**Background**

A rental firm hires out survey equipment to land surveyors, quarries and farms. It needs a fixed-wing V-tail drone that takes off and lands vertically and carries a mapping camera. Customers fly from field edges without a runway, pack the aircraft in a car, and treat it roughly.

**Goals**

- Carry 0.4 kg of payload, camera included.
- Fly for at least 40 minutes on one charge, with vertical take-off and landing.
- Keep a lift reserve of at least 30 % of the weight in hover, also near the end of the charge.
- Touch down at 0.5 m/s on grass, and stand on a 20° slope without tipping.
- One person rigs it in ten minutes with hand keys.
- Workshop staff replace whatever breaks in ordinary use with hand tools.

**Constraints**

- Span 2,000 mm; take-off mass 4.0 kg.
- No piece longer than 1,050 mm when packed.
- Air temperature from −20 to +35 °C, dry weather.
- It uses the firm's battery packs: 22.2 V, 9 Ah, 120 A, 90 × 74 × 68 mm, 970 g, with an EC5 plug.
- It carries the firm's camera: 300 g, body 54 × 64 × 44 mm, lens 42 mm in diameter and 37 mm long, looking down, four M3 threads on 42 × 52 mm.
- The motors can be made dead from outside the closed aircraft, whatever the flight computer does.
- 120 aircraft a year. Production cost at most €4,500 each, without battery and camera. Processes and suppliers are open.

---

**What the aircraft has to lift**

Battery and camera alone weigh 1.27 kg. With full payload the pieces add up to about 4.7 kg, before wires, glue and paint. That is over the 4.0 kg asked, so I size for 46 N of weight. Wires, glue and paint must still be weighed, and lift reserve and flight time worked out again with them.

Three cases settle the structure: full thrust at any rotor, 20 N in front and 24 N behind, a 3 g pull-up, and 380 Pa of air pressure at 25 m/s. A 2,000 mm span with chords of 232 mm at the root and 183 mm at the tip seam gives about 0.42 m². At a lift coefficient of 1.2 the wing carries the aircraft from √(2 × 46 / (1.225 × 0.42 × 1.2)) = 12 m/s.

**Four rotors, two of them tilting**

Four fixed lifting rotors with a fifth for cruise need no tilt joint. But four propellers then stand still in the airstream, and a fifth motor, propeller and controller are carried for cruise alone. Tilting all four doubles the joints. I tilt the front pair and fix the rear pair upright, at the ends of a boom under each wing.

The front axes lie 12 mm ahead of the nose and the rear ones 657 mm behind it. With the centre of gravity near 301 mm, hover takes 46 × 356/669/2 = 12.2 N of each front rotor and 10.8 N of each rear one. At the 105 A peak the pack sags to 22.2 − 105 × 0.022 = 19.9 V. A front motor needs 19.4 V for its 20 N, and gives about 18 N near the end of the charge.

**Bringing rotor thrust into the fuselage**

Each boom is a 20 × 18 mm carbon tube in two aluminium saddles. Thrust in front bends it by 20 N × 348 mm = 7.0 N m at the front saddle. The weakest section is the cable slot, where both rotors at full thrust make 6.7 N m; over about 154 mm³ that gives 44 MPa.

A one-piece wing would not pack, so each half slides onto two carbon tubes, 16 and 10 mm, that run through the fuselage. The larger reaches 378 mm out, past the boom at 362 mm. In the pull-up, half the lift, 69 N at about 450 mm, bends it by 26 N m at the seat: 26,000 / 166 mm³ = 157 MPa. Carbon with lengthwise fibres carries several times that, but the tube's lay-up isn't specified yet. It must be, and a bending test in the seat has to show that the 1 mm wall isn't crushed. A 12 mm spar beside it takes over outboard, with 148 mm of overlap.

One rear rotor alone twists the wing by 24 N × 343 mm = 8.2 N m about the front tube. With the two tubes 80 mm apart, that puts 103 N of shear on the rear tube at the root; a front rotor alone puts 20 × 406/80 = 102 N on the front one. The seats are reamed 0.10 mm over the tubes' nominal size, since sintered bores are too loose for a joint that is opened every day. From +20 to −20 °C the 16 mm seats shrink by 16 × 40 × 110·10⁻⁶ = 0.07 mm, so with 0.05 mm a full-size tube would be 0.02 mm too thick. The price is more play in warm weather: at +35 °C the thinnest h9 tube has 0.10 + 0.043 + 0.026 = 0.17 mm in the 16 mm seats, and how far the wing rocks on it is still to be measured. One M3 screw locks each wing.

**Skins without moulds**

Laminated skins would be lighter, but each large shell needs a mould and hand work, and 120 aircraft a year must carry both. Foam dents in rental use. I sinter the skins in PA12, 0.8 mm thick on the wing and 1.0 mm on the fuselage, with ribs, sleeves and screw bosses grown in. The cost aim decides this, and mass pays for it: the wing's skins outside the fuselage alone weigh about 2 × 0.38 m² × 0.8 mm × 1.01 g/cm³ = 0.61 kg.

The process asks for openings through which powder leaves, so the ribs have windows. The wing panels are split at 505 mm to fit the build chamber. Flat frames and trays are laser-cut plywood. Hinge leaves and aileron horns are laser-cut phenolic laminate. Forks, cradles, saddles and motor mounts are milled from 6061-T6; spinners and motor cups are turned.

**Nylon shrinks and carbon does not**

From +20 to −20 °C, the 395 mm of nylon between panel joint and spar end shrinks by 395 × 40 × 110·10⁻⁶ = 1.7 mm. A spar glued along its length would strain skin and bond. It is glued only over the 60 mm at the panel joint, slides elsewhere, and has 3 mm of room in the wing tip. The aileron's aluminium hinge pin has 2.6 mm of end room, of which frost takes 427 × 40 × 87·10⁻⁶ = 1.5 mm.

**The tilt joint**

Travel is 105°, from level to 15° aft of upright, so that opposite tilts can yaw the aircraft in hover. Thrust passes through the tilt axis and loads the bearings, not the servo. What remains is weight, about 0.145 kg × 9.81 × 0.03 m = 0.04 N m, and gyroscopic torque. The propeller's inertia is 0.030 × 0.28²/12 = 2·10⁻⁴ kg m²; at 890 rad/s and a 60°/s turn of the aircraft that makes 0.19 N m. The servo is rated at 0.8 N m.

Hanging the motor on the servo's shaft would be simpler, but the shaft would then take every hard landing. The cradle turns on two 4 × 9 × 4 mm ball bearings in a fork, driven one to one by a link on 8 mm cranks. At both ends of travel the cranks stand 37.5° from the link's line, so 0.23 N m pulls it with 0.23/(0.008 × 0.61) = 47 N. Stops meet the servo's own arm 3° beyond each end, so a stall against them loads neither link nor bearings.

**Ailerons and ruddervators**

With 380 Pa over a whole aileron, 0.017 m² with its centre 20 mm behind the hinge, the moment is 0.13 N m; a ruddervator needs 0.07 N m. Both use the same 8 mm servo, rated at 0.2 N m, through equal 12 mm arms. The tail servos sit on a plywood frame in the tail cone, which unscrews with them.

**Balance, current and heat**

The battery lies in the nose with the camera behind it, which balances the aircraft at 28 % of the mean chord. Each wing has a 60 A plug for its 50 A peak and a ten-pole signal plug. Leads run inside wing and booms, with slack at the tilt joints and roots. Motor controllers sit on aluminium plates in the wing's underside, with folded fins outside: 12 W / (0.0215 m² × 12 W/m²K) = 46.5 K. On a 35 °C day the bare fins can thus reach 81.5 °C and burn a hand, so a sintered cage keeps fingers off: its slots are 4 mm wide, and it stands 3 mm clear of the fins' tips and ends. The plate's own screws hold it. Its effect on cooling must be tested. A switch in the fuselage side opens the motor supply independently of the autopilot.

**Legs for rough fields**

Skids under the fuselage would give a narrow track. Instead the aircraft stands on 5 mm glass-fibre rods under the nose and both booms, with the main feet 724 mm apart. A shorter rod under the tail ends about 57 mm above the ground and catches it if it tips back. The centre of gravity lies 156 mm inside the tipping line and about 161 mm up, which gives 44°. Legs break in rental use, and a bonded rod could not be changed with hand tools, so a set screw holds each one. A hex key reaches the screws of the nose and tail legs through holes in the starboard side.

**Assembly and service**

The fuselage shells are bonded first, all but the rear one; most electronics then go in through the nose opening, and the top hatch gives access to their rear screws. Each wing is built dry on its spar, then glue is injected at two ports by the panel joint. Booms are clamped under the wings. The tail comes off by three screws, and its leads have 80 mm of slack to reach their couplings.

**Check against the brief**

- Span: met, 2,000 mm.
- Mass: missed, about 4.6 kg with the camera and 4.7 kg with full payload, before wires, glue and paint. This is the price of sintered skins, yet even weightless wing skins would leave 4.09 kg. I ask the buyer: may it take off above 4.7 kg, or does a flight permit hang on the 4.0 kg?
- Payload: met, 0.4 kg is in the sizing. The aircraft balances only with the camera or an equal weight in place.
- Flight time: to be tested. With 160 of the 200 Wh used, 27 Wh for two minutes of hover and about 180 W in cruise, I expect 44 minutes of cruise. The cages over the fins add drag: taken as blunt blocks at 17 m/s, 2 × 0.065 m × 0.0165 m × 177 Pa = 0.38 N, or about 11 W at 60 % efficiency, which leaves 42 minutes.
- Lift reserve: to be tested. 18/12.2 gives 48 % in front near the end of the charge.
- Touchdown: to be tested. At 1 m/s the nose leg would be near its strength.
- Slope: met by calculation, 44°.
- Packed length: met, 940 mm for the fuselage and at most 975 mm for a wing with its boom and propellers.
- Rigging time: to be tested.
- Temperature: to be tested. Spars and hinge pins keep end room at −20 °C. A full-size tube keeps 0.10 − 0.07 = 0.03 mm of play in the 16 mm seats there, and 0.10 − 0.044 = 0.056 mm in the 10 mm ones. Controller heat at +35 °C, with the cage over the fins, is open. So is the pack in frost: cold cells sag more and give less, so lift reserve and flight time need a trial at −20 °C, which also settles whether the pack must start warm.
- Battery and camera: met, both fit their mounts. The 90 mm pack stands between stops 92 mm apart, the 42 mm lens passes a 43 mm hole, and the camera's screw holes lie on 42 × 52 mm.
- Motor cut-off: met, by the outside switch.
- Repair by hand tools: missed in part. Propellers, legs and tail unscrew. The hinge pins are captive, so changing a control surface means opening a bond. How hinge pins and ruddervator shafts can be drawn out has to be worked out.
- Cost: not costed, so the €4,500 isn't shown. Prices and working hours at 120 aircraft a year have to be added up before release. Mould-free skins, laser-cut plates and catalogue tubes, motors and servos serve it.

**Open points**

The model that follows shows none of these yet, and all hold up its release:

- control surfaces that come off
- the full take-off mass and the buyer's answer to it
- the lay-up of the 16 mm tube and its bending test
- the production cost

design.py (build123d, millimetres) builds the pieces and their assembly, and ends with product, the parts list, where each made piece names the folder of its shop programs. Its other words: bodies: what moves as one, the first standing still; joins: how the copies of a body hold; joints: a tree, each at 0 in the pose drawn; loops: pins that close a linkage; cables: drawn only; order: each copy with the way it comes from, and how far; show: about six seconds of the product at work; yearly: how many are made in a year; spec: the ratings, loads, sizes and flows of such a product; drives: what moves each axis; tools: tool points with their payload; balances: it walks, flies, swims or balances. Part 1 of 4:

FILE: design.py
"""V-tail tilt-rotor VTOL drone. x runs aft from the nose, y to starboard, z up from the floor."""
from bisect import bisect
from functools import cache
from math import acos, atan2, copysign, cos, degrees, hypot, pi, radians, sin, sqrt, tan

from build123d import *


AFT, OUT, UP = Vector(1, 0, 0), Vector(0, 1, 0), Vector(0, 0, 1)
FAR = 1200
PLAY, SLIDE = 0.2, 0.4  # in a sintered piece: a bond line, and a sliding fit
INSERT_D, INSERT_L, BOSS_D = 4, 6, 8.5  # M3 heat-set insert
M3_CLEAR, M25_CLEAR, SUNK_D = 3.4, 2.9, 6.72  # ISO 273 holes, ISO 10642 M3 head
PILOT_D, PILOT_CLEAR, PILOT_BOSS = 1.7, 2.5, 6  # 2.2 tapping screw
PLY = 3

# Fuselage: x, half width, bottom, top, fullness of the section
HULL_ROWS = [(0, 0, 150, 150, 2.2), (15, 23, 126, 170, 2.3), (60, 48, 90, 191, 2.5), (140, 65, 71, 207, 2.7),
             (250, 72, 68, 213, 2.8), (400, 71, 73, 213, 2.8), (607, 63, 81, 203, 2.8), (760, 49, 105, 189, 2.7),
             (860, 37, 121, 177, 2.6), (914, 26, 130, 167, 2.4), (940, 0, 149, 149, 2.2)]
HULL_L = HULL_ROWS[-1][0]
WALL, LAP = 1.0, 6.5
LIP_OUT, LIP_IN, TAIL_LIP = WALL + PLAY, 2.3, 2.2  # depths under the skin
SEAM_Z, NOSE_SEAM, MID_SEAM, TAIL_SEAM = 113, 252, 600, 766
BELLY_END, LIP_TOP = 395, SEAM_Z + LAP
INSERT_SINK, TAB_SINK = 1.4, 4.2  # from the skin down to an insert in a lip, and in the tail cone's tabs
CHEEK_Z, CHEEK_R = 172, 25  # the nose seam swings round the wing's shoulder
SHOULDER_STEP, SHOULDER_ROOM = 2, [(87.8, 0.6), (52, 2.5)]  # how far the shoulder, and its hollow at y, stand out of the aerofoil
SHOULDER_Y = 74  # a bonded joint lets the shell pack closely in the printer
HATCH_X, HATCH_L, HATCH_W, LEDGE = 320, 122, 76, 4
HATCH_SCREWS_X = (269, 366)
NOSE_SCREW, TAIL_SCREW = (128, 119), (754, 157)  # x, z
SPIGOT_L, TAB_W, TAB_ROOT = 5, 11, 13  # the tail cone's three screw tabs run this far on along its wall
LARGE_RING_D, SMALL_RING_D, RING_H, RING_RIM = 16, 11, 2.2, 0.7
VENTS, VENT_W = [(144, 20), (241, 12)], 1.5  # x, length
NOSE_GROOVE, NOSE_HOLES = (-8, 40), [(34, 110), (51, 104)]  # a seam over the rear hoop: from y to y; two air holes a side: x, z
HOOPS_X, HOOP_W, HOOP_DEPTH = (116, 225), 2.5, 2.7  # ribs in the nose hatch
SCOOP, DOOR_SCOOP_X = (14, 9, 3), 541  # a nail gets under door and deck here: width, length, depth
STATIC_VENTS, STATIC_VENT_D = [(496, 18), (530, 4)], 2
OUTLET_X, OUTLET_Y, OUTLET_L, OUTLET_W = 680, 9, 30, 6  # cooling air leaves under the tail
DOOR_L, DOOR_H = 73, 37  # the door lies in the corner of two seams
CATCH_Z, CATCH_T, CATCH_W, BARB = (124, 128, 139, 143), 2, 3.5, 0.6  # its spring catches: post and barb, from and to
MAGNET_D, MAGNET_H, MAGNET_LUG, MAGNET_DEPTH = 6, 3, 9, 5.5  # of the tail deck, 240 from the compass
DECK_X, DECK_W, DECK_MAGNETS_X = (815, 897), (46, 30), (824, 868)
FRAME_T, FRAME_DEPTH = 1.5, 8  # ring frames under the joiners
FRONT_BULKHEAD_X, MID_BULKHEAD_X, REAR_BULKHEAD_X = 147, 609, 780
FRAME_SCREWS = [(y, z) for y in (25, -25) for z in (178, 118)]  # of the rear bulkhead

# Legs of springy glass-fibre rod: middle of the foot, top of the rod
LEG_D, SOCKET_D, FOOT_D, FOOT_L = 5, 10, 15, 19
NOSE_LEG = (Vector(48, 0, 8.9), Vector(112, 0, 100))
TAIL_LEG = (Vector(842, 0, 67), Vector(835, 0, 138))
HULL_SCREWS_AT, KEYWAY_D = (16, 12), 5  # set screws of nose and tail leg, from the rod's top; the way in for insert and key

# Equipment. It lies as far forward as it goes, so that the aircraft balances at 28 % of the mean chord.
BATTERY, BATTERY_X, CELL_R = (90, 74, 68), 101, 11  # four by three 21700 cells, lying across
TRAY_Z, TRAY_X, TRAY_W, TRAY_WEBS_X, TRAY_WEB_T = 105, (64, FRONT_BULKHEAD_X), 74, (67, 101, 139), 2
KEEL_T, KEEL_TOP = 2, 102  # it ties the webs and the nose leg's socket together, below the straps
FENCE_X, FENCE_W, FENCE_TOP, FENCE_BRACE = (52.5, 55), 30, 134, 28  # the battery's front stop; the bulkhead is the rear one
STRAPS_X, STRAP_W, STRAP_T = (81, 122), 20, 1.2
CAMERA, CAMERA_X, CAMERA_PLATE_Z, LENS_D, LENS_L = (54, 64, 44), 181, 108, 42, 37
CAMERA_HOLES, STANDOFF_AF, STANDOFF_L, STANDOFF_STUD = (42, 52), 5, 50, 8
BOARD, BOARD_X, BOARD_HOLES = (80, 92, 1.6), 193, (68, 80)  # over the camera, in the open when the nose hatch is off
BOARD_Z = CAMERA_PLATE_Z + PLY + STANDOFF_L
POWER_SOCKETS = [(24, 15), (24, -15)]  # XT60: starboard wing, port wing
INLET_X, INLET_PITCH, INLET_HOLE = -33.5, 14, 4.4  # the two 10 AWG leads from the battery socket
RAIL_X, TAIL_RAIL_Y, WING_RAIL_Y, CAMERA_OUTLET, SWITCH_INLET = 35, 11.5, 24, (6, -22), (6, 22)  # the board's small plugs
EC5, EC5_PITCH, EC5_X, COUPLING = (20, 10, 24), 10, 138, (9, 4, 26)
MR30, XT30, PLUG_PAD = (11.8, 5.2, 20), (13.6, 5.2, 20), (20, 22, 2.5)
PHASE_D, FEED_D = 3, 3.5  # 16 and 14 AWG silicone wire
XT60, XT60_PITCH, XT60_PIN, PLUG_GRIP = (15.6, 8.2, 16), 7.2, 4.5, 0.05
AVIONICS_X, AVIONICS_POSTS, AVIONICS_Z, AVIONICS_T = 269, (58, 56), 122, 2  # two screws under the nose hatch, two under the top hatch
AVIONICS_TRAY, DAMPER = (68, 84), 8
SHELF_X, SHELF_Z, SHELF_W, SHELF_TAB = 567, 124, 38, 28
AUTOPILOT, RADIO, RECEIVER, RADIO_Y = (54, 39, 17), (38, 20, 9), (24, 14, 6), 31
PILOT_PORTS, SIGNAL_PLUG = [(13 * i - 19.5, 12 * j) for i in range(4) for j in (1, -1, 0) if (i, j) != (1, 0)], (4, 9, 6)
GNSS, GNSS_AT = (32, 32, 11), (585, 0)
SWITCH_D, SWITCH_L, SWITCH_SEAT, SWITCH_AT = 12, 16, 0.3, (268, 131)  # x, z on the starboard side, 260 from the nearest rotor
AIR_SENSOR, AIR_SENSOR_AT, CONTROLLER, CONTROLLER_PITCH = (14, 16, 7), (48, 122), (17, 34, 7), 22
PITOT_X, PITOT_Y, PITOT_Z, PITOT_MAST = 126, 34, 62, 5

# Wing: y, leading edge, trailing edge, thickness over chord
WING_Z, DIHEDRAL, CAMBER, EDGE = 169, 1.5, 0.03, 1.0
ROOT_Y, CUFF_Y, PANEL_Y, TIP_Y = 89, 104, 126, 884
JOINT_Y = 505  # a bonded joint fits the panels to the printer
INNER_ROWS = [(ROOT_Y, 236, 468, 0.13), (JOINT_Y, 236, 458, 0.12)]
OUTER_ROWS = [INNER_ROWS[-1], (630, 236, 450, 0.118), (755, 240, 443, 0.114), (TIP_Y, 252, 435, 0.11)]
TIP_ROWS = [OUTER_ROWS[-1], (920, 264, 433, 0.11), (950, 283, 430, 0.105), (972, 306, 428, 0.1), (989, 338, 427, 0.09),
            (1000, 384, 425, 0.08)]
SKIN, RIB, TIP_SKINS = 0.8, 0.9, (0.85, 0.85, 0.9, 1, 1)
NOSE_BEAD = 1.3  # more wall in the leading edges, against knocks
INNER_RIBS_Y, OUTER_RIBS_Y = (170, 235, 440), (600, 700, 795)
MAIN_JOINER, REAR_JOINER = (314, 180, 16, 378), (394, 176.5, 10, 246)  # x, z, diameter, half length
JOINER_FIT, JOINER_END, SPAR_END_GAP = 0.1, 3, 1  # play in the reamed shoulders and root ribs; room past each end of a tube
SPAR_X, SPAR_Y, SPAR_D, SPAR_RISE = 298.5, (230, 900), 12, 5  # its sleeves grow out of the main joiner's
# Nylon grows with heat and carbon doesn't: the spar is bonded only at the panel joint, and slides in its other sleeves and in the tip.
INNER_BOND, OUTER_BOND, GLUE_PORT, SPAR_TIP_ROOM = (475, JOINT_Y), (JOINT_Y, 535), 2, 3
INNER_SLEEVES, OUTER_SLEEVES = [(230, 260), (344, 380), INNER_BOND], [OUTER_BOND, (690, 710)]
DOWEL_X, DOWEL_D, DOWEL_L, DOWEL_RISE = 392, 4, 24, 4.5  # it clocks the outer panel
STRINGER, STRINGER_H = [(PANEL_Y, 367), (JOINT_Y, 360), (OUTER_RIBS_Y[1], 355)], 5  # y, x; it keeps the upper skin from wrinkling
RIB_WINDOWS = [(274, 28, 13), (355, 56, 14)]  # x, length, height
SKIN_SEAM_X, SKIN_SEAM_END, SEAM_STUD_Y = 421, 410, 335
LOCK_X, LOCK_Y, LOCK_Z, TONGUE, LOCK_SLEEVE = 280, 80, 175, (14, 16, 7), (6, 3.2, 4)
PLUG_X, PLUG_Z, PLUG_SINK = 343, 175.5, 4
PLUG_FLANGE, PLUG_FLANGE_T, PLUG_SCREWS = (34, 16), 2, 25  # XT60E-F panel socket
MICRO_FIT, MICRO_FIT_X = (16, 7.4, 16), 373  # Micro-Fit 3.0, two rows of five
ROOT_WINDOW = (358, 52, 13)  # x, length, height: 2 clear of the wing's plugs, which hang on slack leads
SERVO_BAY, CONTROLLER_BAY = (352, 550, 50, 50), (355, 286, 56, 64)  # x, y, length, width
COOLER_T, COOLER_PITCH, COOLER_H, COOLER_WALLS, COOLER_L = 0.25, 4.5, 12, 12, 54  # folded fins under the wing
COVER_T, COVER_EDGE = 1, 4
GUARD_GAP, GUARD_T, GUARD_FOOT, GUARD_LIFT = 3, 1.5, 1, 0.5  # the cage round the fins: room, wall, feet on the plate, gap to the skin
GUARD_SLOT, GUARD_PITCH = 4, 7

# Tail, both panels alike, in a panel's own frame: span, leading edge, trailing edge, thickness over chord
TAIL_Y, TAIL_Z, TAIL_ANGLE = 52, 166, 42
BAND = 4  # the dark rib reaches this far each way from the frame's origin
FIN_ROWS = [(-BAND, 780, 932, 0.11), (293, 795, 915, 0.115)]
FIN_TIP_ROWS = [FIN_ROWS[-1], (307, 798, 914, 0.113), (319, 804, 914, 0.1), (327, 814, 913, 0.07), (330, 827, 910, 0.03)]
STUB_ROWS = [(-BAND, 778, 934, 0.125), (-15, 778, 928, 0.14), (-27, 781, 912, 0.15), (-38, 788, 880, 0.13)]
FIN_SPARS = [(814, 6, -42, 236), (860, 4, -28, 84)]  # x, diameter, from, to; bonded up to the panel's root and dry beyond
FIN_RIBS = (80, 155, 232)

# Control surfaces: span and x at both ends of the hinge line
AILERON_HINGE, RUDDER_HINGE = [(471, 416), (TIP_Y, 397)], [(BAND, 888), (FIN_ROWS[-1][0], 888)]
AILERON_LEAVES, RUDDER_LEAVES = (530, 636, 783), (60, 172)
AILERON_Y, AILERON_SPLIT = AILERON_HINGE[0][0], AILERON_LEAVES[-1]
HINGE_D, HINGE_BORE, END_GAP, COVE_GAP = 3, 2, 1.3, 0.7
AILERON_STUB, RUDDER_STUB, PIN_SOCKET = 6, 5, 7  # the hinge pins end short of their sockets' floors: nylon shrinks onto them in frost
LEAF_T, LEAF_L, LEAF_W, LEAF_EYE, LEAF_HOLE = 1.5, 19, 4.5, 6.4, 3.05
HINGE_CAP, CAP_RISE = (9, 6), 0.8  # the small oval fittings on the ruddervators and on the wing's skin seam
TIP_KEY_X, TIP_KEY_L = (7, 18), 10  # the aileron tip's tongue, behind the hinge line
HORN_Y, HORN_L = 560, 16
SERVO, SERVO_SHAFT, SERVO_LUGS, SERVO_SHIFT = (23.5, 8, 17), 5.5, 32, 7  # 8 mm wing servo
ARM_R, ARM_T, ARM_RISE = 12, 3, 3
PUSHROD_D, PUSHROD_THREAD, PUSHROD_GRIP = 2, 9, 6  # M2 at both ends sets the neutral, and the nylon ends grip it
BALL_D, BALL_L, BALL_BORE, ROD_END_D, ROD_END_L = 4, 5, 2.05, 6.4, 14  # M2 ball link
TORQUE_ARM_S, TAIL_SERVO_X, TORQUE_HUB_D, TORQUE_HUB_L, ARM_SCREW_Z = -39, 794, 11, 7, 2
ARM_SEAT_AFT = 3.5  # the arm's seat ends this far behind the shaft, clear of the set screw's swing
DRIVE_D, DRIVE_BORE, DRIVE_END, DRIVE_FLAT, DRIVE_FLAT_L = 4, 4.03, 45, 1.5, 7  # the ruddervator's shaft; its flats face aft
DRIVE_BUSH, KEY_HOLE = (5.5, DRIVE_BORE, 6), 4.4  # plain bearing 4 x 5.5 x 6; holes for the key under the tail

# Booms; nacelle sizes are taken from the boom's axis
BOOM_Y, BOOM_Z, BOOM_D, BOOM_X = 362, 143, 20, (48, 629)
BOOM_SLOT_X, BOOM_SLOT = 372, (40, 10)
SADDLES_X, SADDLE_L, SADDLE_H, SADDLE_W, SADDLE_SCREWS, CAP_T, CLAMP_GAP = (336, 409), 8, 24.5, 39, 32, 5, 1
MAIN_LEG = (Vector(512, BOOM_Y, 9), Vector(436, BOOM_Y, 129))  # under the booms, where the wings hide them
LEG_SLEEVE_X, LEG_SLEEVE_D, LEG_CONE, LEG_SCREW_AT = (418, 446), 23.5, (19, 9, 26), 7  # cone: at the boom, at the mouth, depth
COLLAR_D, COLLAR_L, COLLAR_FLOOR, COLLAR_SLIT = 23, 26, 3, (3.2, 10)
CLAMP_D, CLAMP_L, CLAMP_EAR, CLAMP_SCREW_Z, CLAMP_BOSS = 26.5, 7, (11, 19), -16, (7, 15)
REAR_X, MOUNT_Z, MOUNT_T, MOUNT_D, MOUNT_NECK = 657, -2.5, 3, 33, 24
REAR_HOLES = [(9.5, 0), (-9.5, 0), (0, 12.5), (0, -12.5)]  # motor base, M3 on 25 and 19
CUP_D, CUP_TOP, CUP_R, CUP_WALL = 52, 11, 7, 1.1
PIVOT_X, PIVOT_Z, TILT, TILT_TRAVEL = -12, 16, 40, 105
HEAD_R, HEAD_W, HEAD_SLOT, HEAD_FOOT, HEAD_FLOOR, HEAD_X = 6.5, 17.6, 8, 6.15, 10.5, (-19, 10.5)
# The stops meet the servo's own arm 3 degrees past each end of travel, so that a stall loads neither link nor bearings:
STOP_POST, STOP_SLEEVE = (3.5, 13), (5, 2.7, 6)  # a post on the head (from x, up to y), and a sleeve on a lug screw
FORK_T, FORK_Z, FORK_WINDOW = 8, (-11.8, 9), (34, 13)
BEARING_BORE, BEARING_D, BEARING_W, FLANGE_D, FLANGE_T = 4, 9, 4, 10.3, 1  # F684ZZ
BEARING_SEAT = BEARING_D - 0.01  # N7, by an undersize reamer
CRADLE_D, CRADLE_Z, CRADLE_T, EAR_IN, EAR_T, EAR_R = 36, 8, 3, 10.3, 5, 5
FRONT_CIRCLE = 19  # motor base, four M3 on a circle
TILT_SERVO, TILT_SERVO_X, TILT_SERVO_Z, TILT_SERVO_SCREWS = (35.5, 25, 15), 6.75, -1.5, (42.5, 7)
TILT_SHAFT_X, CRANK, LINK_T, LINK_EYE, BUSH_D, BUSH_L = 16.5, 8, 1.5, 7, 4, 1.9
PIVOT_THREAD, PIVOT_SCREW_L, DRIVER_SLOT, BUSH_BORE, BUSH_PLAY, PAN_THREAD = 5, 5.5, 1, 2.6, 0.03, 5.5
POD_X, POD_D, POD_Z, POD_SPLIT, POD_WALL, POD_EDGE, POD_MOUTH, POD_SEAT = -10, 44, (-13.6, 11), -5, 1.2, 3, 40, 1.5
POD_ROWS = [(-10, 20.5, -13.2, 9, 4), (6, 21, -13.3, 14, 4), (20, 21, -13.3, 15, 4), (33, 19, -13.3, 14.5, 3.4),
            (44.8, 13.5, -13.3, 13, 2.6)]
POD_SCREWS, PAN_SCREWS_X = [(-17, 16.5), (-17, -16.5), (35, 14.3)], (-15, 31.5)

# Motors: bell diameter, height, stator diameter, stack, shoulder height, top diameter
FRONT_MOTOR, REAR_MOTOR = (34, 27, 28, 14, 21.5, 24), (42, 29.5, 35, 10, 18, 31)
SHAFT_D, HUB_D, HUB_H, NUT_GRIP, DRIVE_PINS, WASHER_T = 5, 25, 10, 6, 12, 0.6
SPINNER_D, SPINNER_H, SPINNER_THREAD, SPANNER_HOLE = 21, 13, 7.5, (2, 3)
FRONT_PROP, REAR_PROP = (280, 178, 4, 5.5), (305, 127, 2, 3)  # diameter, pitch, blades, rake
BLADE_ROWS = [(0.06, 7, 0.5), (0.16, 13, 0.2), (0.3, 24, 0.12), (0.45, 28, 0.1), (0.65, 26, 0.09), (0.85, 21, 0.08), (1, 13, 0.08)]
FRONT_PROP_ANGLE, REAR_PROP_ANGLE = -5, -3


# ---------------------------------------------------------------- plain forms and frames

def rod(start, way, d, length, back=0):
    """A cylinder from back behind start to length beyond it."""
    way = Vector(way).normalized()
    return Solid.make_cylinder(d / 2, length + back, Plane(Vector(start) - way * back, z_dir=way))


def block(x=(-FAR, FAR), y=(-FAR, FAR), z=(-FAR, FAR)):
    x, y, z = sorted(x), sorted(y), sorted(z)
    return Solid.make_box(x[1] - x[0], y[1] - y[0], z[1] - z[0], Plane((x[0], y[0], z[0])))


def about(middle, width):
    return middle - width / 2, middle + width / 2


def corners(pitch, x=0):
    return [(x + i * pitch[0] / 2, j * pitch[1] / 2) for i in (-1, 1) for j in (-1, 1)]


def pad(plane, length, width, radius, z):
    """A rounded rectangle on a plane, from z[0] to z[1] along its normal."""
    with BuildPart() as part:
        with BuildSketch(plane.offset(z[0])):
            RectangleRounded(length, width, radius)
        extrude(amount=z[1] - z[0])
    return part.part


def polar(r, angle):
    return Vector(r * cos(radians(angle)), r * sin(radians(angle)))


def port(v):
    return Vector(v.X, -v.Y, v.Z)


def both(*planes, flat=False):
    """Starboard places, then their port twins, for a piece symmetric about its XZ plane (flat: about its XY plane)."""
    twins = [Plane(port(p.origin), port(p.x_dir), port(p.z_dir) * (-1 if flat else 1)) for p in planes]
    return [p.location for p in (*planes, *twins)]


def mirrored(shape):
    with BuildPart() as part:
        add(shape.mirror(Plane.XZ), clean=False)
    return part.part


def curve(points, closed=False):
    return Edge.make_spline(points, periodic=closed, parameters=list(range(len(points) + closed)))


def lofted(sections, ruled=False):
    with BuildPart() as part:
        loft(sections, ruled=ruled, clean=False)
    return part.solid()


def oval(x, half, bottom, top, fullness):
    """A cross section at x, between an ellipse (fullness 2) and a rectangle."""
    points = []
    for k in range(24):
        across, up = sin(k * pi / 12), -cos(k * pi / 12)
        r = (abs(across) ** fullness + abs(up) ** fullness) ** (-1 / fullness)
        points.append(Vector(x, half * r * across, (bottom + top) / 2 + (top - bottom) / 2 * r * up))
    return Face(Wire([curve(points, closed=True)]))


def hull_row(x, inset=0):
    """Half width, bottom, top and fullness at x, faired through the rows and round at both ends."""
    if inset:
        row, ahead = hull_row(x), hull_row(x - 0.1)
        return [v + way * inset * hypot(1, (v - w) / 0.1) for v, w, way in zip(row, ahead, (-1, 1, -1, 0))]
    turns = [acos(1 - 2 * row[0] / HULL_L) for row in HULL_ROWS]
    turn, last = acos(1 - 2 * x / HULL_L), len(turns) - 1
    k = min(bisect(turns, turn), last) - 1
    step = turns[k + 1] - turns[k]
    t = (turn - turns[k]) / step

    def slope(j, i):
        a, b = max(j - 1, 0), min(j + 1, last)
        return step * (HULL_ROWS[b][i] - HULL_ROWS[a][i]) / (turns[b] - turns[a])

    return [(1 - t) ** 2 * ((1 + 2 * t) * HULL_ROWS[k][i] + t * slope(k, i))
            + t * t * ((3 - 2 * t) * HULL_ROWS[k + 1][i] + (t - 1) * slope(k + 1, i)) for i in range(1, 5)]


def hull_section(x, inset):
    return oval(x, *hull_row(x, inset))


def hull_y(x, z, inset=0):
    half, bottom, top, n = hull_row(x, inset)
    return half * (1 - abs((2 * z - top - bottom) / (top - bottom)) ** n) ** (1 / n)


@cache
def hull(inset=0):
    """The fuselage's outer body, or the room that lies inset under its skin."""
    end, count = (0.1 + 0.02 * inset if inset else 0.015), 26
    turns = [end + (pi - 2 * end) * k / count for k in range(count + 1)]
    return lofted([hull_section(HULL_L * (1 - cos(t)) / 2, inset) for t in turns])


def on_hull(start, way):
    """The plane that touches the skin where a ray from inside leaves it: z points out, x aft."""
    point, normal = max(hull().find_intersection_points(Axis(start, way)), key=lambda hit: hit[0].dot(way))
    return Plane(point, AFT - normal * normal.X, normal)


def foil_point(row, u):
    """A point of an aerofoil (span, leading edge, trailing edge, thickness, camber, height); u runs from 1 at the
    upper trailing edge through 0 at the nose to -1."""
    span, lead, trail, thick, camber, height = row
    chord, f = trail - lead, 1 - cos(u * pi / 2)
    half = 5 * thick * chord * (0.2969 * sqrt(f) - 0.126 * f - 0.3516 * f ** 2 + 0.2843 * f ** 3 - 0.1036 * f ** 4)  # NACA four-digit
    mean = camber * chord * f * (1 - f) * (5.3 - 3 * f)
    return Vector(lead + f * chord, span, height + mean + copysign(half + EDGE / 2 * f, u))


def foil_normal(row, u):
    return (foil_point(row, min(u + 0.01, 1)) - foil_point(row, max(u - 0.01, -1))).cross(OUT).normalized()


def foil_u(row, x):
    return acos(1 - (x - row[1]) / (row[2] - row[1])) * 2 / pi


def room_end(row, inset):
    """Where the room between two skins has narrowed to the trailing edge's thickness."""
    u = 1
    while inset and (foil_point(row, u) - foil_point(row, -u)).Z < 2 * inset + EDGE:
        u -= 0.005
    return u


def foil(row, inset=0, bead=0):
    end = room_end(row, inset)
    points = [foil_point(row, u) - foil_normal(row, u) * inset + AFT * bead * max(1 - 5 * abs(u), 0)
              for u in (end * k / 12 for k in range(12, -13, -1))]
    return Face(Wire([curve(points), Edge.make_line(points[-1], points[0])]))


def between(rows, span):
    """The row at that span, on the straight line between its neighbours."""
    k = min(max(bisect([row[0] for row in rows], span), 1), len(rows) - 1)
    a, b = rows[k - 1], rows[k]
    return tuple(p + (q - p) * (span - a[0]) / (b[0] - a[0]) for p, q in zip(a, b))


def chord_z(y):
    return WING_Z + (y - CUFF_Y) * tan(radians(DIHEDRAL))


def wing_row(y):
    return (*between(INNER_ROWS + OUTER_ROWS[1:] + TIP_ROWS[1:], y), CAMBER, chord_z(y))


def fin_row(s):
    return (*between(FIN_ROWS + FIN_TIP_ROWS[1:], s), 0, 0)


def panel(row_at, spans, inset=0, bead=0):
    return lofted([foil(row_at(s), inset, bead) for s in spans], ruled=len(spans) == 2)


def wing_skin(x, y, side):
    row = wing_row(y)
    return foil_point(row, side * foil_u(row, x))


def hinge_end(row_at, span, x):
    """The middle of the section at an end of a hinge line, and the radius of the nose there."""
    row = row_at(span)
    upper, lower = (foil_point(row, side * foil_u(row, x)) for side in (1, -1))
    return (upper + lower) / 2, (upper - lower).Z / 2


def hinge_at(row_at, hinge, span):
    (a, ra), (b, rb) = (hinge_end(row_at, *end) for end in hinge)
    t = (span - a.Y) / (b.Y - a.Y)
    return a + (b - a) * t, ra + (rb - ra) * t


def hinge_plane(row_at, hinge, span):
    """On the hinge line: z outboard along it, x aft, y down."""
    way = (hinge_at(row_at, hinge, span + 1)[0] - hinge_at(row_at, hinge, span)[0]).normalized()
    return Plane(hinge_at(row_at, hinge, span)[0], AFT - way * way.X, way)


AILERON, RUDDER = (wing_row, AILERON_HINGE), (fin_row, RUDDER_HINGE)
TAIL_PLACES = [Pos(0, side * TAIL_Y, TAIL_Z) * Rot(90 - side * (90 - TAIL_ANGLE), 0, 0) for side in (1, -1)]
TAIL = Plane(TAIL_PLACES[0])
HORN = hinge_plane(*AILERON, HORN_Y)
SPAR_START, SPAR_END = (Vector(SPAR_X, y, chord_z(y) + SPAR_RISE) for y in SPAR_Y)
ROOT_FACE = Plane((PLUG_X, ROOT_Y, PLUG_Z), AFT, OUT)
SIGNAL_FACE = Plane((MICRO_FIT_X, ROOT_Y, PLUG_Z), AFT, OUT)
SPAR_WAY, DOWEL_AT = (SPAR_END - SPAR_START).normalized(), Vector(DOWEL_X, JOINT_Y, chord_z(JOINT_Y) + DOWEL_RISE)
PAD_Z = BOOM_Z + SADDLE_H
SADDLE_POINTS = [(x, BOOM_Y + side * SADDLE_SCREWS / 2) for x in SADDLES_X for side in (-1, 1)]


def bay_plane(bay):
    """On the wing's underside: z into the wing, y along the aileron's hinge."""
    x, y, length, _ = bay
    up = (wing_skin(x + length / 2, y, -1) - wing_skin(x - length / 2, y, -1)).cross(HORN.z_dir)
    return Plane(wing_skin(x, y, -1), HORN.z_dir.cross(up), up)


def bay_screws(bay):
    return corners([size - 2 * COVER_EDGE for size in bay[2:]])


@cache
def skin_screws():
    """Where the screws of the top hatch, the nose hatch and the tail cone meet the skin."""
    sides = [[on_hull((x, 0, z), way) for way in ways] for (x, z), ways in ((NOSE_SCREW, (OUT, -OUT)), (TAIL_SCREW, (OUT, -OUT, -UP)))]
    return [on_hull((x, 0, CHEEK_Z), UP) for x in HATCH_SCREWS_X], *sides


@cache
def scoop_planes():
    """The edges of side door and tail deck where they are lifted; x runs along the edge."""
    return on_hull((DOOR_SCOOP_X, 0, SEAM_Z), -OUT), Plane(on_hull((DECK_X[1], 0, TAIL_Z), UP).location * Rot(0, 0, 90))


@cache
def magnet_planes():
    """Where the magnets of the tail deck meet their mates"""
    deck = on_hull((sum(DECK_MAGNETS_X) / 2, 0, TAIL_Z), UP)
    return [Plane(deck.location * Pos(x, 0, -MAGNET_DEPTH)) for x in about(0, DECK_MAGNETS_X[1] - DECK_MAGNETS_X[0])]


@cache
def switch_plane():
    return on_hull((SWITCH_AT[0], 0, SWITCH_AT[1]), OUT).offset(SWITCH_SEAT)


# ---------------------------------------------------------------- fuselage

@cache
def shoulder():
    """The blend from the starboard wing root into the fuselage."""
    row, rings = wing_row(ROOT_Y), [[] for _ in range(4)]
    rim = [(foil_point(row, u), foil_normal(row, u), u) for u in (sin(k * pi / 28) for k in range(13, -14, -1))]
    tail = (foil_point(row, 1) + foil_point(row, -1)) / 2
    rim = [(tail, AFT, 1), (tail, (AFT + UP * 2).normalized(), 1), *rim, (tail, (AFT - UP * 2).normalized(), -1)]
    for point, normal, u in rim:
        reach = 6 + 9 * sin(min(abs(u) * 1.6, 1) * pi / 2) ** 2
        root = point + normal * SHOULDER_STEP
        corner, foot = (Vector(p.X, hull_y(p.X, p.Z, sink), p.Z) for p, sink in ((root, 0), (root + normal * reach, 0.7)))
        for ring, t in zip(rings, (0, 0.5, 1)):
            ring.append(root * (1 - t) ** 2 + corner * 2 * t * (1 - t) + foot * t * t)
        rings[3].append(Vector(foot.X, 25, foot.Z))
    wires = [Wire([curve(ring, closed=True)]) for ring in rings]
    return Solid(Shell([Face(wires[0]), *Shell.make_loft(wires[:3]).faces(), *Shell.make_loft(wires[2:], ruled=True).faces(), Face(wires[3])]))


def pair(shape):
    return [shape, shape.mirror(Plane.XZ)]


def centre_zone(lap):
    """The centre shell's share of the hull; lap moves its two end seams outward."""
    with BuildPart() as zone:
        with BuildSketch(Plane.XZ):
            with Locations((NOSE_SEAM - lap, LIP_TOP + 1 if lap else SEAM_Z)):
                Rectangle(MID_SEAM - NOSE_SEAM + 2 * lap, FAR, align=Align.MIN)
            if not lap:
                with Locations((NOSE_SEAM, CHEEK_Z)):
                    Circle(CHEEK_R)
        extrude(amount=FAR, both=True)
    return zone.part


def hatch_zone(grow):
    return pad(Plane((HATCH_X, 0, 0)), HATCH_L + 2 * grow, HATCH_W + 2 * grow, 6 + grow, (CHEEK_Z + CHEEK_R - 2, FAR))


def door_zone(grow):
    return pad(Plane((MID_SEAM, 0, SEAM_Z), AFT, -OUT), 2 * (DOOR_L + grow), 2 * (DOOR_H + grow), 7 + grow, (0, FAR))


def deck_zone(grow):
    with BuildPart() as zone:
        with BuildSketch(Plane.XY.offset(TAIL_Z - 8)) as outline:
            (x0, x1), (w0, w1) = (DECK_X[0] - grow, DECK_X[1] + grow), (w / 2 + grow for w in DECK_W)
            Polygon((x0, -w0), (x1, -w1), (x1, w1), (x0, w0), align=None)
            fillet(outline.vertices(), 5 + grow)
        extrude(amount=40)
    return zone.part


def of_hull(inset, zone, *less):
    """What lies in a zone of the hull, or of a room inset in it."""
    with BuildPart() as part:
        add(hull(inset))
        add(zone, mode=Mode.INTERSECT)
        for shape in less:
            add(shape, mode=Mode.SUBTRACT)
    return part.part


def leg_socket(leg):
    foot, top = leg
    return rod(top, foot - top, SOCKET_D, (foot - top).length, back=2)


def leg_hole(leg):
    foot, top = leg
    return rod(top, foot - top, LEG_D + PLAY, (foot - top).length)


def leg_screw(leg, along):
    """At the outer end of the insert for a leg's set screw"""
    foot, top = leg
    return Plane(top + (foot - top).normalized() * along, AFT, OUT).offset(LEG_D / 2 + 0.5 + INSERT_L)


def leg_boss(seat):
    """From a leg's socket to the starboard skin"""
    return rod(seat.origin, OUT, BOSS_D, ROOT_Y, back=seat.origin.Y)


def screw_way(seat):
    """The insert's hole, and the way to it from starboard. The insert is melted in on a long tip"""
    return [rod(seat.origin, -OUT, INSERT_D, seat.origin.Y), rod(seat.origin, OUT, KEYWAY_D, ROOT_Y)]


def scoop(plane, wall=0):
    """The hollow under a lid's edge, or with a wall the bowl round it."""
    return pad(plane, SCOOP[0] + 2 * wall, SCOOP[1] + 2 * wall, 3 + wall, (-SCOOP[2] - wall, 1))


BOARD_POSTS = [(*p, CAMERA_PLATE_Z) for p in corners(BOARD_HOLES, BOARD_X)]
DAMPER_POSTS = [(*p, AVIONICS_Z) for p in corners(AVIONICS_POSTS, AVIONICS_X)]
POSTS = BOARD_POSTS + DAMPER_POSTS
HULL_SCREWS = [leg_screw(leg, along) for leg, along in zip((NOSE_LEG, TAIL_LEG), HULL_SCREWS_AT)]


def make_belly():
    """The keel: it carries battery, camera, boards and nose leg."""
    screws, air_holes = skin_screws()[1], [on_hull((x, 0, z), way) for x, z in NOSE_HOLES for way in (OUT, -OUT)]
    with BuildPart() as fittings:
        for x in TRAY_WEBS_X:
            with BuildSketch(Plane.YZ.offset(x)):
                Rectangle(TRAY_W - 8, TRAY_Z, align=(Align.CENTER, Align.MIN))
                with Locations((-17, TRAY_Z - 12), (17, TRAY_Z - 12)):
                    Circle(7, mode=Mode.SUBTRACT)
            extrude(amount=TRAY_WEB_T / 2, both=True)
        add(block((TRAY_WEBS_X[0], TRAY_WEBS_X[-1]), about(0, KEEL_T), (0, KEEL_TOP)))
        add([rod((x, y, 0), UP, BOSS_D, z) for x, y, z in POSTS])
        add([block(about(x, FRAME_T), (y, 2 * y), (0, z - 2)) for x, y, z in BOARD_POSTS])
        add(block(FENCE_X, about(0, FENCE_W), (0, FENCE_TOP)))
        with BuildSketch(Plane.XZ):
            Polygon((FENCE_X[0], FENCE_TOP), (FENCE_X[0] - FENCE_BRACE, SEAM_Z), (FENCE_X[0] - FENCE_BRACE, 0), (FENCE_X[0], 0), align=None)
        extrude(amount=KEEL_T / 2, both=True)
        add([leg_socket(NOSE_LEG), leg_boss(HULL_SCREWS[0]), rod((PITOT_X, PITOT_Y, PITOT_Z), UP, SOCKET_D, 22), rod((CAMERA_X, 0, 0), UP, LENS_D + 9, 75)])
        add([rod(p.origin, -p.z_dir, BOSS_D, INSERT_SINK + INSERT_L + 1) for p in screws])
    with BuildPart() as lip_zone:
        add(block(x=(0, BELLY_END + LAP), z=(0, LIP_TOP)))
        add(rod((NOSE_SCREW[0], 0, NOSE_SCREW[1]), OUT, 2 * BOSS_D, ROOT_Y, back=ROOT_Y))
        add([block((FENCE_X[0] - FENCE_BRACE + 6, TRAY_X[0]), about(0, FENCE_W + 2), (0, FENCE_TOP + 1)),  # fence and posts rise past the lip
             block(about(AVIONICS_X, AVIONICS_TRAY[0]), about(0, AVIONICS_TRAY[1]), (0, AVIONICS_Z + 1))])
    with BuildPart() as room:
        add(of_hull(LIP_IN, block(x=(0, BELLY_END + 2 * LAP), z=(0, FENCE_TOP + LAP))))
        for x in ((0, FRONT_BULKHEAD_X - 1), (FRONT_BULKHEAD_X + PLY + 1, BELLY_END - 3)):
            add(of_hull(WALL, block(x=x, z=(0, SEAM_Z - 3))))
        add(fittings.part, mode=Mode.SUBTRACT)
    with BuildPart() as part:
        add(of_hull(0, block(x=(0, BELLY_END), z=(0, SEAM_Z))))
        add(of_hull(LIP_OUT, lip_zone.part))
        add(room.part, mode=Mode.SUBTRACT)
        add([rod(post, -UP, INSERT_D, INSERT_L + 1.5) for post in POSTS], mode=Mode.SUBTRACT)
        add([rod(p.origin, -p.z_dir, INSERT_D, 12) for p in screws]
            + [rod(p.origin, -p.z_dir, STATIC_VENT_D, 4, back=1) for p in air_holes], mode=Mode.SUBTRACT)
        add([leg_hole(NOSE_LEG), *screw_way(HULL_SCREWS[0]), rod((CAMERA_X, 0, 0), UP, LENS_D + 4, BOARD_Z),
             rod((PITOT_X, PITOT_Y, PITOT_Z), UP, PITOT_MAST + PLAY, 30)], mode=Mode.SUBTRACT)
    return part.part


def make_rear_belly():
    with BuildPart() as room:
        add(of_hull(WALL, block(x=(BELLY_END - 1, MID_SEAM - 3)), block(x=(BELLY_END + LAP + 1, FAR), z=(SEAM_Z - 3, FAR))))
        add(of_hull(LIP_IN, block(x=(BELLY_END - LAP, MID_SEAM + 2 * LAP))))
        add(scoop(scoop_planes()[0], WALL), mode=Mode.SUBTRACT)
    with BuildPart() as part:
        add(of_hull(0, block(x=(BELLY_END, MID_SEAM), z=(0, SEAM_Z))))
        add(of_hull(LIP_OUT, block(x=(BELLY_END + LAP + 1, MID_SEAM + LAP), z=(0, LIP_TOP))))
        add(room.part, mode=Mode.SUBTRACT)
        add(scoop(scoop_planes()[0]), mode=Mode.SUBTRACT)
    return part.part


def make_nose_hatch():
    with BuildPart() as room:
        add(hull(WALL))
        add([block(x=about(x, HOOP_W), z=(LIP_TOP + 1, FAR)) - hull(HOOP_DEPTH) for x in HOOPS_X], mode=Mode.SUBTRACT)
    with BuildPart() as part:
        add(of_hull(0, block(x=(-1, NOSE_SEAM - PLAY), z=(SEAM_Z, FAR)), room.part))
        add(rod((NOSE_SEAM, 0, CHEEK_Z), OUT, 2 * (CHEEK_R + PLAY), ROOT_Y, back=ROOT_Y), mode=Mode.SUBTRACT)
        add([rod(p.origin, -p.z_dir, M3_CLEAR, 3, back=1) for p in skin_screws()[1]], mode=Mode.SUBTRACT)
        with BuildSketch(Plane.XY.offset(CHEEK_Z)):
            for x, length in VENTS:
                with Locations((x, 0)):
                    SlotOverall(length, VENT_W, rotation=90)
        extrude(amount=50, mode=Mode.SUBTRACT)
        add(block(about(HOOPS_X[1], 0.8), NOSE_GROOVE, (CHEEK_Z, FAR)) - hull(0.4), mode=Mode.SUBTRACT)
    return part.part


def joiner_lands(way, length):
    """The joiners' close seats on one side of the wing joint, reamed in one jig, each with a lead-in"""
    seats = [(Plane((x, ROOT_Y, z), AFT, way), d + JOINER_FIT) for x, z, d, _ in (MAIN_JOINER, REAR_JOINER)]
    return [rod(p.origin, way, d, length) + Solid.make_cone(d / 2 + 1, d / 2 - 0.5, 1.5, p.offset(-0.5)) for p, d in seats]


@cache
def centre_section():
    """The fuselage's top between its two cross seams, with both shoulders."""
    screws, switch = skin_screws()[0], switch_plane()
    with BuildPart() as fittings:
        for x, *_ in (MAIN_JOINER, REAR_JOINER):
            add(block(x=about(x, FRAME_T), z=(LIP_TOP + 1, FAR)))
            extrude(hull_section(x, FRAME_DEPTH), FRAME_T, both=True, mode=Mode.SUBTRACT)
        add(hatch_zone(1), mode=Mode.SUBTRACT)
        add([rod((x, 0, z), OUT, d + SLIDE + 2 * RIB, ROOT_Y, back=ROOT_Y) for x, z, d, _ in (MAIN_JOINER, REAR_JOINER)])
        add(pair(pad(ROOT_FACE, PLUG_FLANGE[0] + 3, PLUG_FLANGE[1] + 3, 3, (-PLUG_SINK - 4, 0)))
            + pair(pad(SIGNAL_FACE, MICRO_FIT[0] + 2.6, MICRO_FIT[1] + 2.6, 3, (-PLUG_SINK - 4, 0))))
        add(pair(block(about(LOCK_X, TONGUE[0] + 3), (SHOULDER_Y + 0.5, ROOT_Y), (LOCK_Z - 18, LOCK_Z + TONGUE[2] / 2 + 1.5))))
    with BuildPart() as thin_zone:
        add(block(x=(NOSE_SEAM - 2 * CHEEK_R, MID_SEAM - 3)))
        add([block(x=(NOSE_SEAM - LAP - 1, NOSE_SEAM + 3)), hatch_zone(3), door_zone(3)], mode=Mode.SUBTRACT)
        add(block(x=(NOSE_SEAM - 2 * CHEEK_R, MID_SEAM + LAP + 1), z=(0, LIP_TOP + 1)))
    with BuildPart() as room:
        add(of_hull(WALL, thin_zone.part))
        add(of_hull(LIP_IN, block(x=(NOSE_SEAM - 3 * CHEEK_R, MID_SEAM + 2 * LAP))))
        add(pair(lofted([foil(wing_row(y), -grow) for y, grow in SHOULDER_ROOM], ruled=True) & block(x=(NOSE_SEAM + 4, SKIN_SEAM_X + 40))))
        add(fittings.part, mode=Mode.SUBTRACT)
    with BuildPart() as opening:
        add(hatch_zone(-LEDGE))
        for x, way in zip(HATCH_SCREWS_X, (-1, 1)):
            add(pad(Plane((x + way * 12, 0, 0)), 38, 14, 6, (0, FAR)), mode=Mode.SUBTRACT)
    with BuildPart() as part:
        add(of_hull(0, centre_zone(0)))
        add(pair(shoulder()))
        add(of_hull(LIP_OUT, centre_zone(LAP)))
        add([zone - hull(LIP_OUT) for zone in (hatch_zone(PLAY), door_zone(PLAY))], mode=Mode.SUBTRACT)
        add(room.part, mode=Mode.SUBTRACT)
        add([opening.part, (door_zone(-LEDGE) & block(x=(0, MID_SEAM - LEDGE))) - hull(LIP_IN + 1)], mode=Mode.SUBTRACT)
        add([rod(p.offset(-INSERT_SINK - 0.3).origin, -p.z_dir, BOSS_D, INSERT_L) for p in screws]
            + [rod(switch.origin, -switch.z_dir, SWITCH_D + 5, 4)])
        add([rod(p.origin, -p.z_dir, INSERT_D, 12) for p in screws] + [rod(switch.origin, -switch.z_dir, SWITCH_D + PLAY, 5)], mode=Mode.SUBTRACT)
        add([hole for land in joiner_lands(-OUT, ROOT_Y - SHOULDER_Y) for hole in pair(land)], mode=Mode.SUBTRACT)
        add([rod((x, 0, z), OUT, d + SLIDE, SHOULDER_Y + 1, back=SHOULDER_Y + 1) for x, z, d, _ in (MAIN_JOINER, REAR_JOINER)]
            + [rod((*vent, CHEEK_Z), UP, STATIC_VENT_D, 50) for vent in STATIC_VENTS]
            + pair(plug_seat()) + pair(lock_slot()), mode=Mode.SUBTRACT)
    return part.part


def make_centre_shell():
    with BuildPart() as part:
        add(centre_section())
        add(block(y=about(0, 2 * SHOULDER_Y)), mode=Mode.INTERSECT)
    return part.part


@cache
def make_right_shoulder():
    """It holds the wing's sockets and lock; the joiners line it up while it is bonded on."""
    with BuildPart() as part:
        add(centre_section())
        add(block(y=(SHOULDER_Y, FAR)), mode=Mode.INTERSECT)
    return part.part


def make_left_shoulder():
    return mirrored(make_right_shoulder())


def plug_seat():
    """The recess, windows and pilot holes for a wing's two sockets"""
    with BuildPart() as seat:
        add(pad(ROOT_FACE, PLUG_FLANGE[0] + 0.6, PLUG_FLANGE[1] + 0.6, 1.5, (-PLUG_SINK, 1)))
        for face, size in ((ROOT_FACE, XT60), (SIGNAL_FACE, MICRO_FIT)):
            add(pad(face, size[0] + PLAY, size[1] + PLAY, 2, (-size[2], 1)))
        add([rod(ROOT_FACE.from_local_coords((x, 0)), -OUT, PILOT_D, PLUG_SINK + 7) for x in about(0, PLUG_SCREWS)])
    return seat.part


LOCK_SEAT_Z = LOCK_Z - TONGUE[2] / 2 - 4


def lock_slot():
    """The slot for a wing's tongue, and the way of its screw from below. The screw clamps a metal sleeve to the tongue's insert"""
    with BuildPart() as slot:
        add(block(about(LOCK_X, TONGUE[0] + 0.6), (ROOT_Y - TONGUE[1] - 0.5, PANEL_Y), (LOCK_Z - TONGUE[2] / 2, LOCK_Z + TONGUE[2] / 2 + 0.4)))
        add([rod((LOCK_X, LOCK_Y, LOCK_Z), -UP, LOCK_SLEEVE[0] + PLAY, 20), rod((LOCK_X, LOCK_Y, LOCK_SEAT_Z), -UP, 7, 20)])
    return slot.part


def make_top_hatch():
    with BuildPart() as part:
        add(of_hull(0, hatch_zone(0), hull(LIP_OUT)))
        add([rod(p.origin, -p.z_dir, M3_CLEAR, 3, back=1) for p in skin_screws()[0]], mode=Mode.SUBTRACT)
    return part.part


def door_catch(x, way):
    """A spring arm on a post, whose barb ramps in behind the ledge at x"""
    edge = Plane((x, -hull_y(x, CATCH_Z[2], LIP_IN), 0))
    with BuildPart() as catch:
        for outer, top in ((-0.4, CATCH_Z[3]), (-5, CATCH_Z[1])):
            add(edge.location * block((-way * PLAY, -way * (PLAY + CATCH_T)), (outer, CATCH_W - 0.4), (CATCH_Z[0], top)))
        with BuildSketch(edge.offset(CATCH_Z[2])):
            Polygon(*[(way * u, v) for u, v in ((-PLAY, -0.15), (BARB, BARB + 0.05), (BARB, 1), (-PLAY, CATCH_W - 0.4))][::way], align=None)
        extrude(amount=CATCH_Z[3] - CATCH_Z[2])
    return catch.part


def make_side_door():
    """It snaps in, and a pull of 6 N ramps each catch out again: the compass behind it bears no magnet and no steel."""
    catches = [door_catch(MID_SEAM - DOOR_L + LEDGE, -1), door_catch(MID_SEAM - LEDGE, 1)]
    room = of_hull(LIP_OUT, block(x=about(MID_SEAM, 3 * DOOR_L)), catches)
    return of_hull(0, door_zone(0) & block(x=(0, MID_SEAM - PLAY), z=(SEAM_Z + PLAY, FAR)), room)


TAB_Y = hull_y(TAIL_SEAM, TAIL_SCREW[1] + 6, LIP_OUT) - 0.3
TAB_Z = hull_row(TAIL_SEAM, LIP_OUT)[1] + 0.3
TAB_FACES = [*both(Plane((TAIL_SEAM, TAB_Y, TAIL_SCREW[1]), AFT, OUT)), Plane((TAIL_SEAM, 0, TAB_Z), AFT, -UP).location]
TAB_SCREW = TAIL_SCREW[0] - TAIL_SEAM


def tab_root():
    """The wedge by which a screw tab grows out of the tail cone's spigot and wall, over its whole width"""
    with BuildPart() as root:
        with BuildSketch(Plane.XZ):
            Polygon((-SPIGOT_L - 1, -INSERT_L), (1, -INSERT_L), (TAB_ROOT, -2.5), (TAB_ROOT, INSERT_L), (-SPIGOT_L - 1, INSERT_L), align=None)
        extrude(amount=TAB_W / 2, both=True)
    return root.part


def make_rear_shell():
    pads = [face * block(about(TAB_SCREW, 10), about(0, 10), (0, 20)) for face in TAB_FACES]
    room = of_hull(WALL, block(x=(MID_SEAM - 1, TAIL_SEAM + 1)), pads)
    with BuildPart() as part:
        add(of_hull(0, block(x=(MID_SEAM, TAIL_SEAM)), room))
        with Locations(*[p.location * Rot(0, 0, 45) for p in skin_screws()[2]]):
            Hole(M3_CLEAR / 2, 6)
        with BuildSketch():
            with Locations((OUTLET_X, OUTLET_Y), (OUTLET_X, -OUTLET_Y)):
                SlotOverall(OUTLET_L, OUTLET_W)
        extrude(amount=SEAM_Z, mode=Mode.SUBTRACT)
    return part.part


def tail_rod(x, d, s0, s1):
    return rod(TAIL.from_local_coords((x, s0, 0)), TAIL.y_dir, d, s1 - s0)


def tail_stub(inset=0):
    rows = [(s - 1.5 * inset * (s == -BAND), *rest, 0, 0) for s, *rest in STUB_ROWS]
    return lofted([TAIL_PLACES[0] * foil(row, inset) for row in rows])

def make_tail_cone():
    """The tail's end, with the sockets of both panels grown into it."""
    screws, hinge_x, frame_x = skin_screws()[2], RUDDER_HINGE[0][1], REAR_BULKHEAD_X + PLY
    battens = [pad(p, MAGNET_LUG, DECK_W[0] + 12, 1, (-MAGNET_H - 1, 0)) for p in magnet_planes()]  # for the deck's magnets
    roots, arm_face = [face * tab_root() for face in TAB_FACES], TORQUE_ARM_S + ARM_T / 2 + 0.3
    with BuildPart() as mouth:
        extrude(hull_section(TAIL_SEAM, TAIL_LIP + PLAY), SPIGOT_L, both=True)
        add(roots, mode=Mode.SUBTRACT)
    with BuildPart() as arm_seat:  # the torque arm lies in it until its shaft comes
        add(TAIL_PLACES[0] * block((hinge_x - TORQUE_HUB_D / 2, hinge_x + ARM_SEAT_AFT), about(TORQUE_ARM_S - ARM_SCREW_Z, 3), (-25, -2.8)))
        add(tail_rod(hinge_x, TORQUE_HUB_D + 0.6, 2 * TORQUE_ARM_S, 0), mode=Mode.SUBTRACT)
    with BuildPart() as fittings:
        add([block(x=about(x, FRAME_T)) for x, *_ in FIN_SPARS])
        add(pad(Plane((0, 0, TAIL_Z - 10), OUT, AFT), 42, 30, 9, (TAIL_SEAM, HULL_L)), mode=Mode.SUBTRACT)
        add(deck_zone(1), mode=Mode.SUBTRACT)
        for x, d, start, _ in FIN_SPARS:
            add(pair(tail_rod(x, d + PLAY + 2.4, start - SPAR_END_GAP - 1.2, 0)))
        add(pair(tail_rod(hinge_x, DRIVE_BUSH[0] + 2.4, arm_face, 0)) + pair(arm_seat.part))
        add(battens + roots + [scoop(scoop_planes()[1], WALL)])
        add([block((frame_x, frame_x + 8), about(y, PILOT_BOSS), about(z + copysign(3, z - TAIL_SCREW[1]), 12)) for y, z in FRAME_SCREWS])
        add([leg_socket(TAIL_LEG), leg_boss(HULL_SCREWS[1]), block((FIN_SPARS[0][0], FIN_SPARS[1][0]), about(0, FRAME_T), (0, TAIL_LEG[1].Z - 3))])
    with BuildPart() as room:
        add(of_hull(WALL, block(x=(TAIL_SEAM + 2, FAR)), deck_zone(3)))
        add(of_hull(TAIL_LIP, block(x=(TAIL_SEAM + 3, FAR))))
        add(pair(tail_stub(WALL) & block(x=(REAR_BULKHEAD_X + PLY + 1, FAR))))
        add(fittings.part, mode=Mode.SUBTRACT)
    with BuildPart() as part:
        add(of_hull(0, block(x=(TAIL_SEAM, FAR))))
        add(pair(tail_stub()))
        add(deck_zone(PLAY) - hull(LIP_OUT), mode=Mode.SUBTRACT)
        extrude(hull_section(TAIL_SEAM, LIP_OUT), SPIGOT_L, dir=-AFT)
        add(room.part, mode=Mode.SUBTRACT)
        add([mouth.part, scoop(scoop_planes()[1])], mode=Mode.SUBTRACT)
        add([face * block((TAB_SCREW - 6, 1 - SPIGOT_L), about(0, TAB_W), (-INSERT_L, 0)) for face in TAB_FACES])
        add(deck_zone(-3) - [pad(p, MAGNET_LUG + 1, FAR, 1, (-FAR, 0.5)) for p in magnet_planes()], mode=Mode.SUBTRACT)
        add([hole for x, d, start, _ in FIN_SPARS for hole in pair(tail_rod(x, d + PLAY, start - SPAR_END_GAP, 0))]
            + pair(tail_rod(hinge_x, DRIVE_D + SLIDE, TORQUE_ARM_S, 0) + tail_rod(hinge_x, DRIVE_BUSH[0] + PLAY, DRIVE_BUSH_S, 0))
            + [hole for head in (ARM_SCREW, TAIL_BALLS[1].offset(BALL_L / 2)) for hole in pair(rod(head.origin, head.z_dir, KEY_HOLE, 50))]
            + [leg_hole(TAIL_LEG), *screw_way(HULL_SCREWS[1])]
            + [rod(p.origin, -p.z_dir, MAGNET_D + PLAY, MAGNET_H) for p in magnet_planes()]
            + [rod((frame_x, y, z), AFT, PILOT_D, 8) for y, z in FRAME_SCREWS]
            + [rod(p.origin, -p.z_dir, INSERT_D, 14) for p in screws], mode=Mode.SUBTRACT)
    return part.part


def make_tail_deck():
    room = of_hull(LIP_OUT, block(x=(TAIL_SEAM, FAR)), [rod(p.origin, p.z_dir, MAGNET_LUG, MAGNET_DEPTH) for p in magnet_planes()])
    with BuildPart() as part:
        add(of_hull(0, deck_zone(0), room))
        add([rod(p.origin, p.z_dir, MAGNET_D + PLAY, MAGNET_H) for p in magnet_planes()], mode=Mode.SUBTRACT)
    return part.part


# ---------------------------------------------------------------- wing and tail panels

def cove(surface, grow, ends):
    """The room in which a control surface swings."""
    sections = []
    for span in ends:
        centre, r = hinge_at(*surface, span)
        lip, radius = 0.7 * r + grow, r + COVE_GAP + grow
        high = sqrt(radius ** 2 - lip ** 2)
        points = [centre + Vector(x, 0, z) for x, z in ((-lip, high), (-lip, 20), (60, 20), (60, -20), (-lip, -20), (-lip, -high))]
        arc = Edge.make_three_point_arc(points[-1], centre - AFT * radius, points[0])
        sections.append(Face(Wire([*(Edge.make_line(a, b) for a, b in zip(points, points[1:])), arc])))
    return lofted(sections, ruled=True)


def on_hinge(surface, span, shape):
    return hinge_plane(*surface, span).location * shape


def leaf_blocks(surface, spans):
    return [on_hinge(surface, s, block((-LEAF_L - 2, 0), about(0, 40), about(0, LEAF_T + 2.6))) for s in spans]


def leaf_slots(surface, spans):
    return [on_hinge(surface, s, block((-LEAF_L, 0), about(0, LEAF_W + PLAY), about(0, LEAF_T + PLAY))) for s in spans]


def hinge_rod(surface, d, span, length):
    plane = hinge_plane(*surface, span)
    return rod(plane.origin, plane.z_dir, d, length)


def surface_section(surface, span, inset):
    row, (centre, r) = surface[0](span), hinge_at(*surface, span)
    start, end = foil_u(row, centre.X), room_end(row, inset)
    upper, lower = ([centre + UP * side * (r - inset)]
                    + [foil_point(row, side * (start + (end - start) * k)) - UP * side * inset for k in (0.35, 1)] for side in (1, -1))
    return Face(Wire([Edge.make_three_point_arc(lower[0], centre - AFT * (r - inset), upper[0]), curve(upper),
                      Edge.make_line(upper[-1], lower[-1]), curve(lower[::-1])]))


def control_surface(surface, start, end, leaves=(), horns=(), fittings=()):
    """A hollow flap with a round nose, notched for its hinge leaves. Its hinge pin goes in dry and carries no torque."""
    s0, s1 = start + END_GAP, end - END_GAP
    with BuildPart() as room:
        loft([surface_section(surface, s, SKIN) for s in (s0 - 1, s1 + 1)], ruled=True)
        add([on_hinge(surface, s, block((-10, LEAF_EYE / 2 + 2), about(0, 20), about(0, 9))) for s in (s0, *leaves, s1)]
            + [on_hinge(surface, s, block((-10, HORN_L + 1.5), about(0, 20), about(0, 5))) for s in horns]
            + list(fittings), mode=Mode.SUBTRACT)
    with BuildPart() as part:
        loft([surface_section(surface, s, 0) for s in (s0, s1)], ruled=True)
        add(room.part, mode=Mode.SUBTRACT)
        add([on_hinge(surface, s, block((-10, LEAF_EYE / 2 + 0.8), about(0, 20), about(0, LEAF_T + 1))) for s in leaves]
            + [on_hinge(surface, s, block((-10, HORN_L), about(0, 20), about(0, LEAF_T + PLAY))) for s in horns], mode=Mode.SUBTRACT)
        add(hinge_rod(surface, HINGE_D + PLAY, s0 - 2, FAR), mode=Mode.SUBTRACT)
    return part.part


def wing_rib(y, thick=RIB):
    """A rib with windows for the cables and for the powder to leave by"""
    with BuildPart() as rib:
        with BuildSketch(Plane.XZ.offset(-y)):
            Rectangle(FAR, FAR)
            for x, length, height in RIB_WINDOWS + [(410, 10, 5), (433, 12, 4)] * (y < AILERON_Y):
                upper, lower = wing_skin(x, y, 1), wing_skin(x, y, -1)
                with Locations((x, (upper + lower).Z / 2)):
                    SlotOverall(length, min(height, round((upper - lower).Z / 2)), mode=Mode.SUBTRACT)
        extrude(amount=thick / 2, both=True)
    return rib.part


def bay_rim(bay):
    plane = bay_plane(bay)
    with BuildPart() as rim:
        add(pad(plane, bay[2] + 3, bay[3] + 3, 5, (-3, COVER_T + 1.4)))
        add([rod(plane.from_local_coords(p), plane.z_dir, PILOT_BOSS, 7.5) for p in bay_screws(bay)])
    return rim.part


def bay_opening(bay):
    plane = bay_plane(bay)
    with BuildPart() as opening:
        with BuildSketch(plane) as outline:
            Rectangle(bay[2] - 5, bay[3] - 5)
            chamfer(outline.vertices(), 8)
            with Locations(*bay_screws(bay)):
                Circle(PILOT_D / 2)
        extrude(amount=8)
        add(pad(plane, bay[2] + 0.6, bay[3] + 0.6, 4, (-3, COVER_T)))
    return opening.part


def spar_hole(d=SPAR_D + PLAY, past=0):
    return rod(SPAR_START, SPAR_END - SPAR_START, d, (SPAR_END - SPAR_START).length + past, back=past)


def spar_at(y):
    return SPAR_START + SPAR_WAY * (y - SPAR_Y[0]) / SPAR_WAY.Y


def spar_sleeves(spans):
    """Each stands on a web between the skins, half as long so that the powder gets out"""
    return [shape for y0, y1 in spans for shape in (
        rod(spar_at(y0), SPAR_WAY, SPAR_D + PLAY + 2 * RIB, y1 - y0), block(about(SPAR_X, RIB + 0.1), (y0 + 0.5, (y0 + y1) / 2)))]


def glue_port(span, wall=0):
    """The port, or with a wall its pillar. Epoxy is injected from below once the panels sit dry on spar and dowel"""
    return rod(spar_at(sum(span) / 2), -UP, GLUE_PORT + 2 * wall, 30)


def dowel_hole(wall=0):
    reach = DOWEL_L / 2 + SPAR_END_GAP + wall
    return rod(DOWEL_AT, SPAR_WAY, DOWEL_D + PLAY + 2 * wall, reach, back=reach)


def dowel_socket():
    return [dowel_hole(RIB), block(about(DOWEL_X, RIB), about(JOINT_Y, DOWEL_L))]


def stringer(start, end):
    a, b = (wing_skin(x, y, 1) for y, x in (start, end))
    return Plane(a, b - a, AFT.cross(b - a)).location * block((0, (b - a).length), about(0, SKIN), (-SKIN - STRINGER_H, 3))


def hinge_cap(row, x, side):
    """A small oval fitting that stands on a skin."""
    u = side * foil_u(row, x)
    normal = foil_normal(row, u)
    with BuildPart() as cap:
        with BuildSketch(Plane(foil_point(row, u), OUT.cross(normal), normal).offset(-SKIN / 2)):
            SlotOverall(*HINGE_CAP)
        extrude(amount=SKIN / 2 + CAP_RISE)
        fillet(cap.faces().sort_by(Axis((0, 0, 0), normal))[-1].edges(), CAP_RISE - 0.2)
    return cap.part


def joiner_holes(wall=0):
    return [rod((x, 0, z), OUT, d + SLIDE + 2 * wall, half + JOINER_END + wall) for x, z, d, half in (MAIN_JOINER, REAR_JOINER)]
